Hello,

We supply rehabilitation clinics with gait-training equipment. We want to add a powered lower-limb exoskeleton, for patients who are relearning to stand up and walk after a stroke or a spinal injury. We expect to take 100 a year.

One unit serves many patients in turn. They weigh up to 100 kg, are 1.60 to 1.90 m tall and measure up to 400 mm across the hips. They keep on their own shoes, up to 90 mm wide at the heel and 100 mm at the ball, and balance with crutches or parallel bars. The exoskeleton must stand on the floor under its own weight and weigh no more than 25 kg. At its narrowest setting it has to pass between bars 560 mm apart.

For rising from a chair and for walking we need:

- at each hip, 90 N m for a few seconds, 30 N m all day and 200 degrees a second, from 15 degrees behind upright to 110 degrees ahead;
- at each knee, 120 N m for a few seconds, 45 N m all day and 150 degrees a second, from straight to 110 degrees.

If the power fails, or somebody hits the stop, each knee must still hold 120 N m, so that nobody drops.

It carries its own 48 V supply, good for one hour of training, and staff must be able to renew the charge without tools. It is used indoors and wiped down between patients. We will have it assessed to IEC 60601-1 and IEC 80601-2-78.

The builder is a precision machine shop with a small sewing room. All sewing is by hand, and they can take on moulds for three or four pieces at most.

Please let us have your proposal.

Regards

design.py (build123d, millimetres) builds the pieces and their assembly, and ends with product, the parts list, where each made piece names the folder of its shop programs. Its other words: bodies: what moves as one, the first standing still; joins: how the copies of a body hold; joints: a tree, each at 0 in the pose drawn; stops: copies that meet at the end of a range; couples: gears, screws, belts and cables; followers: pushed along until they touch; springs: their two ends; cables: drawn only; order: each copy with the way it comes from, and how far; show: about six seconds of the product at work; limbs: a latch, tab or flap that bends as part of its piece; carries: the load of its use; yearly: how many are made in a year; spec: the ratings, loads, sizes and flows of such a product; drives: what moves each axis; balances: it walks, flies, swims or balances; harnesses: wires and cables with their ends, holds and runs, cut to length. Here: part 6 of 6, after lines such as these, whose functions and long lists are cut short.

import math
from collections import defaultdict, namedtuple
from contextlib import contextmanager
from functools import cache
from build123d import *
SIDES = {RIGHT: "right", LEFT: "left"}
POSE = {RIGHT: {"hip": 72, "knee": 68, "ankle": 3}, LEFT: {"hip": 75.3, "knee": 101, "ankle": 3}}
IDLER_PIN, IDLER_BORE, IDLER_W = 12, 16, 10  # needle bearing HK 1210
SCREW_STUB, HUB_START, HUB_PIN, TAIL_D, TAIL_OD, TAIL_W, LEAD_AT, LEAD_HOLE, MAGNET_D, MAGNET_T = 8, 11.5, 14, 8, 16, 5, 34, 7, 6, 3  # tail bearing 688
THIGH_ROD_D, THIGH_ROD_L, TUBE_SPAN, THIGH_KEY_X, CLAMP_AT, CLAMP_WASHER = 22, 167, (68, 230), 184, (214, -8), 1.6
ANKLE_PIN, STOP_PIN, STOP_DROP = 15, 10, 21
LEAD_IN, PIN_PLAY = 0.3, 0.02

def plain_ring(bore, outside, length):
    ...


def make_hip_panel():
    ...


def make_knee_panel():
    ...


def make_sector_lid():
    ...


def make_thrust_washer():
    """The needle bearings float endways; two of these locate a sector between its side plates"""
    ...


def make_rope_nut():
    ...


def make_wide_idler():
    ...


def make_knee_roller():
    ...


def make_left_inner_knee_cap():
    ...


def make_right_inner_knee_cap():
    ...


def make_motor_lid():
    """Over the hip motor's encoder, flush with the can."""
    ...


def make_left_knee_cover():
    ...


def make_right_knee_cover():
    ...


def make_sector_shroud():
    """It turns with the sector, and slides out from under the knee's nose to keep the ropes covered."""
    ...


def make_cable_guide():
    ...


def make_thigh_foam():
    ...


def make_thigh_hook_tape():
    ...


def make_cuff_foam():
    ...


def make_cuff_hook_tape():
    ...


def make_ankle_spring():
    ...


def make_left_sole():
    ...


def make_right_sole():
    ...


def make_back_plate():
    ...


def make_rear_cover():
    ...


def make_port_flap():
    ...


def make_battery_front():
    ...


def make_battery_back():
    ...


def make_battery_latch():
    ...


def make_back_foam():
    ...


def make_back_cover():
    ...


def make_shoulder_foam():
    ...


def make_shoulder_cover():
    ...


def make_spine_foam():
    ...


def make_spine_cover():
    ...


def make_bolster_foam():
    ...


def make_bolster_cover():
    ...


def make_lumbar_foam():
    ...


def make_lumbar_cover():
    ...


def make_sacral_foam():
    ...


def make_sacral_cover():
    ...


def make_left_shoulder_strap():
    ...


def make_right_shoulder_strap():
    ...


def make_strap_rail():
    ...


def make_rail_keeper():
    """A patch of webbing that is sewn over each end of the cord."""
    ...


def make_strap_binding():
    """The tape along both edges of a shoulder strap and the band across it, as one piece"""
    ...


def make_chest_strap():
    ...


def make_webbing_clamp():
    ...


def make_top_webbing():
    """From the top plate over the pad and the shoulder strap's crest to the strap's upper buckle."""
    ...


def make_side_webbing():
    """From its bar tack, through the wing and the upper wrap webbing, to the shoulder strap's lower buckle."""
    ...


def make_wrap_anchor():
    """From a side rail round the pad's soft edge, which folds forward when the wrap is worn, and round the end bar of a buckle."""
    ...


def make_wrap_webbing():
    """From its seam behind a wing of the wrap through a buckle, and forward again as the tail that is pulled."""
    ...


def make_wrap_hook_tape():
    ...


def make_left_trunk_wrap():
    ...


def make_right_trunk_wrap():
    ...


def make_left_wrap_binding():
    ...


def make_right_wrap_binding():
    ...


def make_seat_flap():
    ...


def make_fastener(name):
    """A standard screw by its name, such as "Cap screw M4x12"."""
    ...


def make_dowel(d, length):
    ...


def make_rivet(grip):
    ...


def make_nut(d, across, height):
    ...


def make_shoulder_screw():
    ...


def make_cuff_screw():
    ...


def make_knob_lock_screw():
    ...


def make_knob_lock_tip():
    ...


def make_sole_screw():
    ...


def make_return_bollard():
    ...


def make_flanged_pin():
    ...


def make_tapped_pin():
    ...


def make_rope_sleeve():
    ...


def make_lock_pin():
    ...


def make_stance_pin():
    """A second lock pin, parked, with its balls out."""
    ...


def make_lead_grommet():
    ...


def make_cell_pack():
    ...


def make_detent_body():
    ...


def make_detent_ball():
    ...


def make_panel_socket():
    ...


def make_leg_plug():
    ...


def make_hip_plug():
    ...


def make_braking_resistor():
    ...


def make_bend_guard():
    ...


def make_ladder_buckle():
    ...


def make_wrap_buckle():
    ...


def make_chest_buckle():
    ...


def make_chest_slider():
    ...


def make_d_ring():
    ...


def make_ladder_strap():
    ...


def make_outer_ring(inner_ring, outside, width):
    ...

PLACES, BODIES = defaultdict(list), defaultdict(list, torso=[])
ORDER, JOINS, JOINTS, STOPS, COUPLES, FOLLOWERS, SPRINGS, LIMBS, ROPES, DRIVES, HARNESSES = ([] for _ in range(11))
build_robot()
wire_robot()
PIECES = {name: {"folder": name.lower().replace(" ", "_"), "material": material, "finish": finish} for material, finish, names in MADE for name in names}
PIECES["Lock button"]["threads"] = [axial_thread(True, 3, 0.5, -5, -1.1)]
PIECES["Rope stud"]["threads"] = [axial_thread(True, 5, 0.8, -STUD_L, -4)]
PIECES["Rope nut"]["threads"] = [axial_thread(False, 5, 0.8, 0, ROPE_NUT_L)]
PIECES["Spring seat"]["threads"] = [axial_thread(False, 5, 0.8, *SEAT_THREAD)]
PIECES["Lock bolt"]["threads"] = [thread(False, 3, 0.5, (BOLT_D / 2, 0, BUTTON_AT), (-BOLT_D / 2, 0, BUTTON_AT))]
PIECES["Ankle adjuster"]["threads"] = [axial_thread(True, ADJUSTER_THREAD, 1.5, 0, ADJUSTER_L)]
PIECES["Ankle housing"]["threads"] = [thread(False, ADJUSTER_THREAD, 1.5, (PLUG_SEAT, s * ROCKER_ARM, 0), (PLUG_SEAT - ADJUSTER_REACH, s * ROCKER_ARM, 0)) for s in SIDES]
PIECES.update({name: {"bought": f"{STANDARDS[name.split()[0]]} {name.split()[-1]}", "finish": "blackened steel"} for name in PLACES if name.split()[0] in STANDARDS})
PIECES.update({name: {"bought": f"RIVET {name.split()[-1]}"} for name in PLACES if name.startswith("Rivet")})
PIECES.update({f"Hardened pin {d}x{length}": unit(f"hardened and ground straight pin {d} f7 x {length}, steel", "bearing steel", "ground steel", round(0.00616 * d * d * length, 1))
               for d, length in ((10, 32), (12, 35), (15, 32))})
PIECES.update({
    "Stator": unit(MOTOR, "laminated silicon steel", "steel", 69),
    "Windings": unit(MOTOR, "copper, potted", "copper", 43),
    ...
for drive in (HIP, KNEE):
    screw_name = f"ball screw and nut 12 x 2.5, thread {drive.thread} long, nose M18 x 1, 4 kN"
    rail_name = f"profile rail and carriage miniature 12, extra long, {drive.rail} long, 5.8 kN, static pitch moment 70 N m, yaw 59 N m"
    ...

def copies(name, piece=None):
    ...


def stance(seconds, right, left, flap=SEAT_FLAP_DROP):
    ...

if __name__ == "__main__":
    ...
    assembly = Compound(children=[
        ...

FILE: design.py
        *copies("Rear cover", make_rear_cover()),  # Rear cover
        *copies("Cap screw M3x20"),  # Cap screw M3x20
        *copies("Back plate", make_back_plate()),  # Back plate
        *copies("Back foam", make_back_foam()),  # Back foam
        *copies("Back cover", make_back_cover()),  # Back cover
        *copies("Spine foam", make_spine_foam()),  # Spine foam
        *copies("Spine cover", make_spine_cover()),  # Spine cover
        *copies("Sacral foam", make_sacral_foam()),  # Sacral foam
        *copies("Sacral cover", make_sacral_cover()),  # Sacral cover
        *copies("Seat flap", make_seat_flap()),  # Seat flap
        *copies("Lumbar foam", make_lumbar_foam()),  # Lumbar foam
        *copies("Lumbar cover", make_lumbar_cover()),  # Lumbar cover
        *copies("Right shoulder strap", make_right_shoulder_strap()),  # Right shoulder strap
        *copies("Strap rail", make_strap_rail()),  # Strap rail
        *copies("Ladder buckle", make_ladder_buckle()),  # Ladder buckle
        *copies("Side webbing", make_side_webbing()),  # Side webbing
        *copies("Left shoulder strap", make_left_shoulder_strap()),  # Left shoulder strap
        *copies("Right trunk wrap", make_right_trunk_wrap()),  # Right trunk wrap
        *copies("Left trunk wrap", make_left_trunk_wrap()),  # Left trunk wrap
        *copies("Chest strap", make_chest_strap()),  # Chest strap
        *copies("Battery front", make_battery_front()),  # Battery front
        *copies("Cell pack", make_cell_pack()),  # Cell pack
        *copies("Battery back", make_battery_back()),  # Battery back
        *copies("Battery latch", make_battery_latch()),  # Battery latch
        *copies("Wave washer", plain_ring(5.3, 11, 0.5)),  # Wave washer
        *copies("Shoulder screw", make_shoulder_screw()),  # Shoulder screw
        *copies("Rope nut", make_rope_nut()),  # Rope nut
        *copies("Knee roller", make_knee_roller()),  # Knee roller
        *copies("Needle bearing", plain_ring(IDLER_PIN + 0.02, IDLER_BORE, IDLER_W)),  # Needle bearing
        *copies("Thrust washer", make_thrust_washer()),  # Thrust washer
        *copies("Tail bearing inner", plain_ring(TAIL_D, 10.6, TAIL_W)),  # Tail bearing inner
        *copies("Tail bearing outer", make_outer_ring(10.6, TAIL_OD, TAIL_W)),  # Tail bearing outer
        *copies("Hip panel", make_hip_panel()),  # Hip panel
        *copies("Knee panel", make_knee_panel()),  # Knee panel
        *copies("Button screw M3x4"),  # Button screw M3x4
        *copies("Cap screw M3x10"),  # Cap screw M3x10
        *copies("Cap screw M8x35"),  # Cap screw M8x35
        *copies("Dowel 2.5x26", make_dowel(2.5, 26)),  # Dowel 2.5x26
        *copies("Dowel 5x24", make_dowel(5, 24)),  # Dowel 5x24
        *copies("Hardened pin 12x35", make_dowel(12 - PIN_PLAY, 35)),  # Hardened pin 12x35
        *copies("Set screw M5x8"),  # Set screw M5x8
        *copies("Lock pin", make_lock_pin()),  # Lock pin
        *copies("Stance pin", make_stance_pin()),  # Stance pin
        *copies("Thigh hook tape", make_thigh_hook_tape()),  # Thigh hook tape
        *copies("Ladder strap", make_ladder_strap()),  # Ladder strap
        *copies("Ankle spring", make_ankle_spring()),  # Ankle spring
        *copies("Hardened pin 15x32", make_dowel(ANKLE_PIN - PIN_PLAY, 32)),  # Hardened pin 15x32
        *copies("Sole screw", make_sole_screw()),  # Sole screw
        *copies("Rivet 4x5", make_rivet(5)),  # Rivet 4x5
        *copies("Cage screw", make_fastener("Cap screw M5x35")),  # Cage screw
        *copies("Dowel 3x12", make_dowel(3, 12)),  # Dowel 3x12
        *copies("Leg socket", make_panel_socket()),  # Leg socket
        *copies("Hip socket", make_panel_socket()),  # Hip socket
        *copies("Cuff hook tape", make_cuff_hook_tape()),  # Cuff hook tape
        *copies("Wrap hook tape", make_wrap_hook_tape()),  # Wrap hook tape
        *copies("Top webbing", make_top_webbing()),  # Top webbing
        *copies("Wrap webbing", make_wrap_webbing()),  # Wrap webbing
        *copies("Webbing clamp", make_webbing_clamp()),  # Webbing clamp
        *copies("Chest buckle", make_chest_buckle()),  # Chest buckle
        *copies("Chest slider", make_chest_slider()),  # Chest slider
        *copies("D ring", make_d_ring()),  # D ring
        *copies("Detent body", make_detent_body()),  # Detent body
        *copies("Detent ball", make_detent_ball()),  # Detent ball
        *copies("Service socket", make_panel_socket()),  # Service socket
        *copies("Braking resistor", make_braking_resistor()),  # Braking resistor
        *copies("Nut M6", make_nut(6, 10, 5.2)),  # Nut M6
        *copies("Washer M6", plain_ring(6.4, 12, CLAMP_WASHER)),  # Washer M6
        *copies("Button screw M6x40"),  # Button screw M6x40
        *copies("Left inner knee cap", make_left_inner_knee_cap()),  # Left inner knee cap
        *copies("Right inner knee cap", make_right_inner_knee_cap()),  # Right inner knee cap
        *copies("Bend guard", make_bend_guard()),  # Bend guard
        *copies("Port flap", make_port_flap()),  # Port flap
        *copies("Cable guide", make_cable_guide()),  # Cable guide
        *copies("Lead grommet", make_lead_grommet()),  # Lead grommet
        *copies("Dowel 4x8", make_dowel(4, 8)),  # Dowel 4x8
        *copies("Wide idler", make_wide_idler()),  # Wide idler
        *copies("Flanged pin", make_flanged_pin()),  # Flanged pin
        *copies("Set screw M4x6"),  # Set screw M4x6
        *copies("Tapped pin", make_tapped_pin()),  # Tapped pin
        *copies("Rope sleeve", make_rope_sleeve()),  # Rope sleeve
        *copies("Return bollard", make_return_bollard()),  # Return bollard
        *copies("Sector lid", make_sector_lid()),  # Sector lid
        *copies("Right sole", make_right_sole()),  # Right sole
        *copies("Set screw M6x10"),  # Set screw M6x10
        *copies("Left sole", make_left_sole()),  # Left sole
        *copies("Sunk screw M5x16"),  # Sunk screw M5x16
        *copies("Thigh foam", make_thigh_foam()),  # Thigh foam
        *copies("Cuff screw", make_cuff_screw()),  # Cuff screw
        *copies("Cuff foam", make_cuff_foam()),  # Cuff foam
        *copies("Leg plug", make_leg_plug()),  # Leg plug
        *copies("Hip plug", make_hip_plug()),  # Hip plug
        *copies("Left wrap binding", make_left_wrap_binding()),  # Left wrap binding
        *copies("Right wrap binding", make_right_wrap_binding()),  # Right wrap binding
        *copies("Shoulder foam", make_shoulder_foam()),  # Shoulder foam
        *copies("Shoulder cover", make_shoulder_cover()),  # Shoulder cover
        *copies("Bolster foam", make_bolster_foam()),  # Bolster foam
        *copies("Bolster cover", make_bolster_cover()),  # Bolster cover
        *copies("Wrap buckle", make_wrap_buckle()),  # Wrap buckle
        *copies("Wrap anchor", make_wrap_anchor()),  # Wrap anchor
        *copies("Strap binding", make_strap_binding()),  # Strap binding
        *copies("Rail keeper", make_rail_keeper()),  # Rail keeper
        *copies("Knob lock screw", make_knob_lock_screw()),  # Knob lock screw
        *copies("Knob lock tip", make_knob_lock_tip()),  # Knob lock tip
        *copies("Motor lid", make_motor_lid()),  # Motor lid
        *copies("Sunk screw M3x12"),  # Sunk screw M3x12
        *copies("Left knee cover", make_left_knee_cover()),  # Left knee cover
        *copies("Right knee cover", make_right_knee_cover()),  # Right knee cover
        *copies("Button screw M3x5"),  # Button screw M3x5
        *copies("Sector shroud", make_sector_shroud()),  # Sector shroud
        *copies("Sunk screw M3x10"),  # Sunk screw M3x10
    ])

product = {
    "name": "Lower-limb rehabilitation exoskeleton",
    "yearly": 100,
    "pieces": PIECES,
    "bodies": dict(BODIES),
    "joins": JOINS,
    "joints": JOINTS,
    "stops": STOPS,
    "couples": COUPLES,
    "followers": FOLLOWERS,
    "springs": SPRINGS,
    "limbs": LIMBS,
    "drives": DRIVES,
    "balances": True,
    "carries": [{"on": ["Heel cup-1", "Insole-1"], "newtons": 1000}],  # a patient of 100 kg on one foot
    # Rails, all from the power board, which the two 13S batteries feed through 12 A time-lag fuses and ideal diodes (battery harnesses):
    #   48 V  by a MOSFET switch and relay K2 in series; four outlets of 5.2 A, 13 A peak, with 10 A time-lag fuses          bus harnesses
    #         a chopper holds it under 58 V; its resistor has a 4 A time-lag fuse and a thermal switch (J11)                 braking resistor harness
    #   24 V  converter fused at 1.5 A, by relay K1; two brakes of 0.38 A                                                    bus and leg harnesses
    #   5 V   converter fused at 1.25 A, not cut by a stop; all processors and encoders, 0.8 A; CAN beside it                bus, link, lead and service socket
    # A motor's phases carry 4.9 A all day, to which the servo boards hold them for the contacts' sake, and 15.1 A peak.
    # Hip motor and its encoder: hip servo board J2; hip angle: its J3; all by the hip socket and the hip drive harness.
    # Knee motor, its encoder and its brake: knee servo board J2, by the leg socket and the leg harness to the leg board, and on from its J2, J3 and J4.
    # Knee angle and sole loads: leg board J5 and J6, by the knee angle and sole harnesses; they go on by CAN, and the knee servo board's J3 stays free.
    # Torso tilt: on the processor board. The power switch (J3) feeds both converters.
    # The stop button (J4), the thermal switch and the watchdog lie in series with the coils of K1 and K2, and K1 also holds the MOSFET switch shut:
    # at a stop the bridges go dead, the knees lock, the hips swing free, and every angle is still read.
    # By the link, the processor reads the stop button, the MOSFET switch and the chopper; it starts no heartbeat if one of them has stuck.
    # What follows under "cables" are the drives' ropes.
    "cables": ROPES,
    "harnesses": HARNESSES,
    "order": ORDER,
    "show": [stance(1.5, (-5, 0), (-5, 0)), stance(0.6, (35, 65), (-8, 2)), stance(0.6, (18, 4), (-20, 8)), stance(0.6, (-8, 2), (35, 65)),
             stance(0.6, (-20, 8), (18, 4)), stance(0.6, (25, 55), (-8, 2)), stance(0.5, (-5, 0), (-5, 0)),
             stance(1.5, *[(POSE[side]["hip"], POSE[side]["knee"]) for side in SIDES], flap=0)],
    "spec": {"grams": 25000, "volts": 48, "run_hours": 1},
}
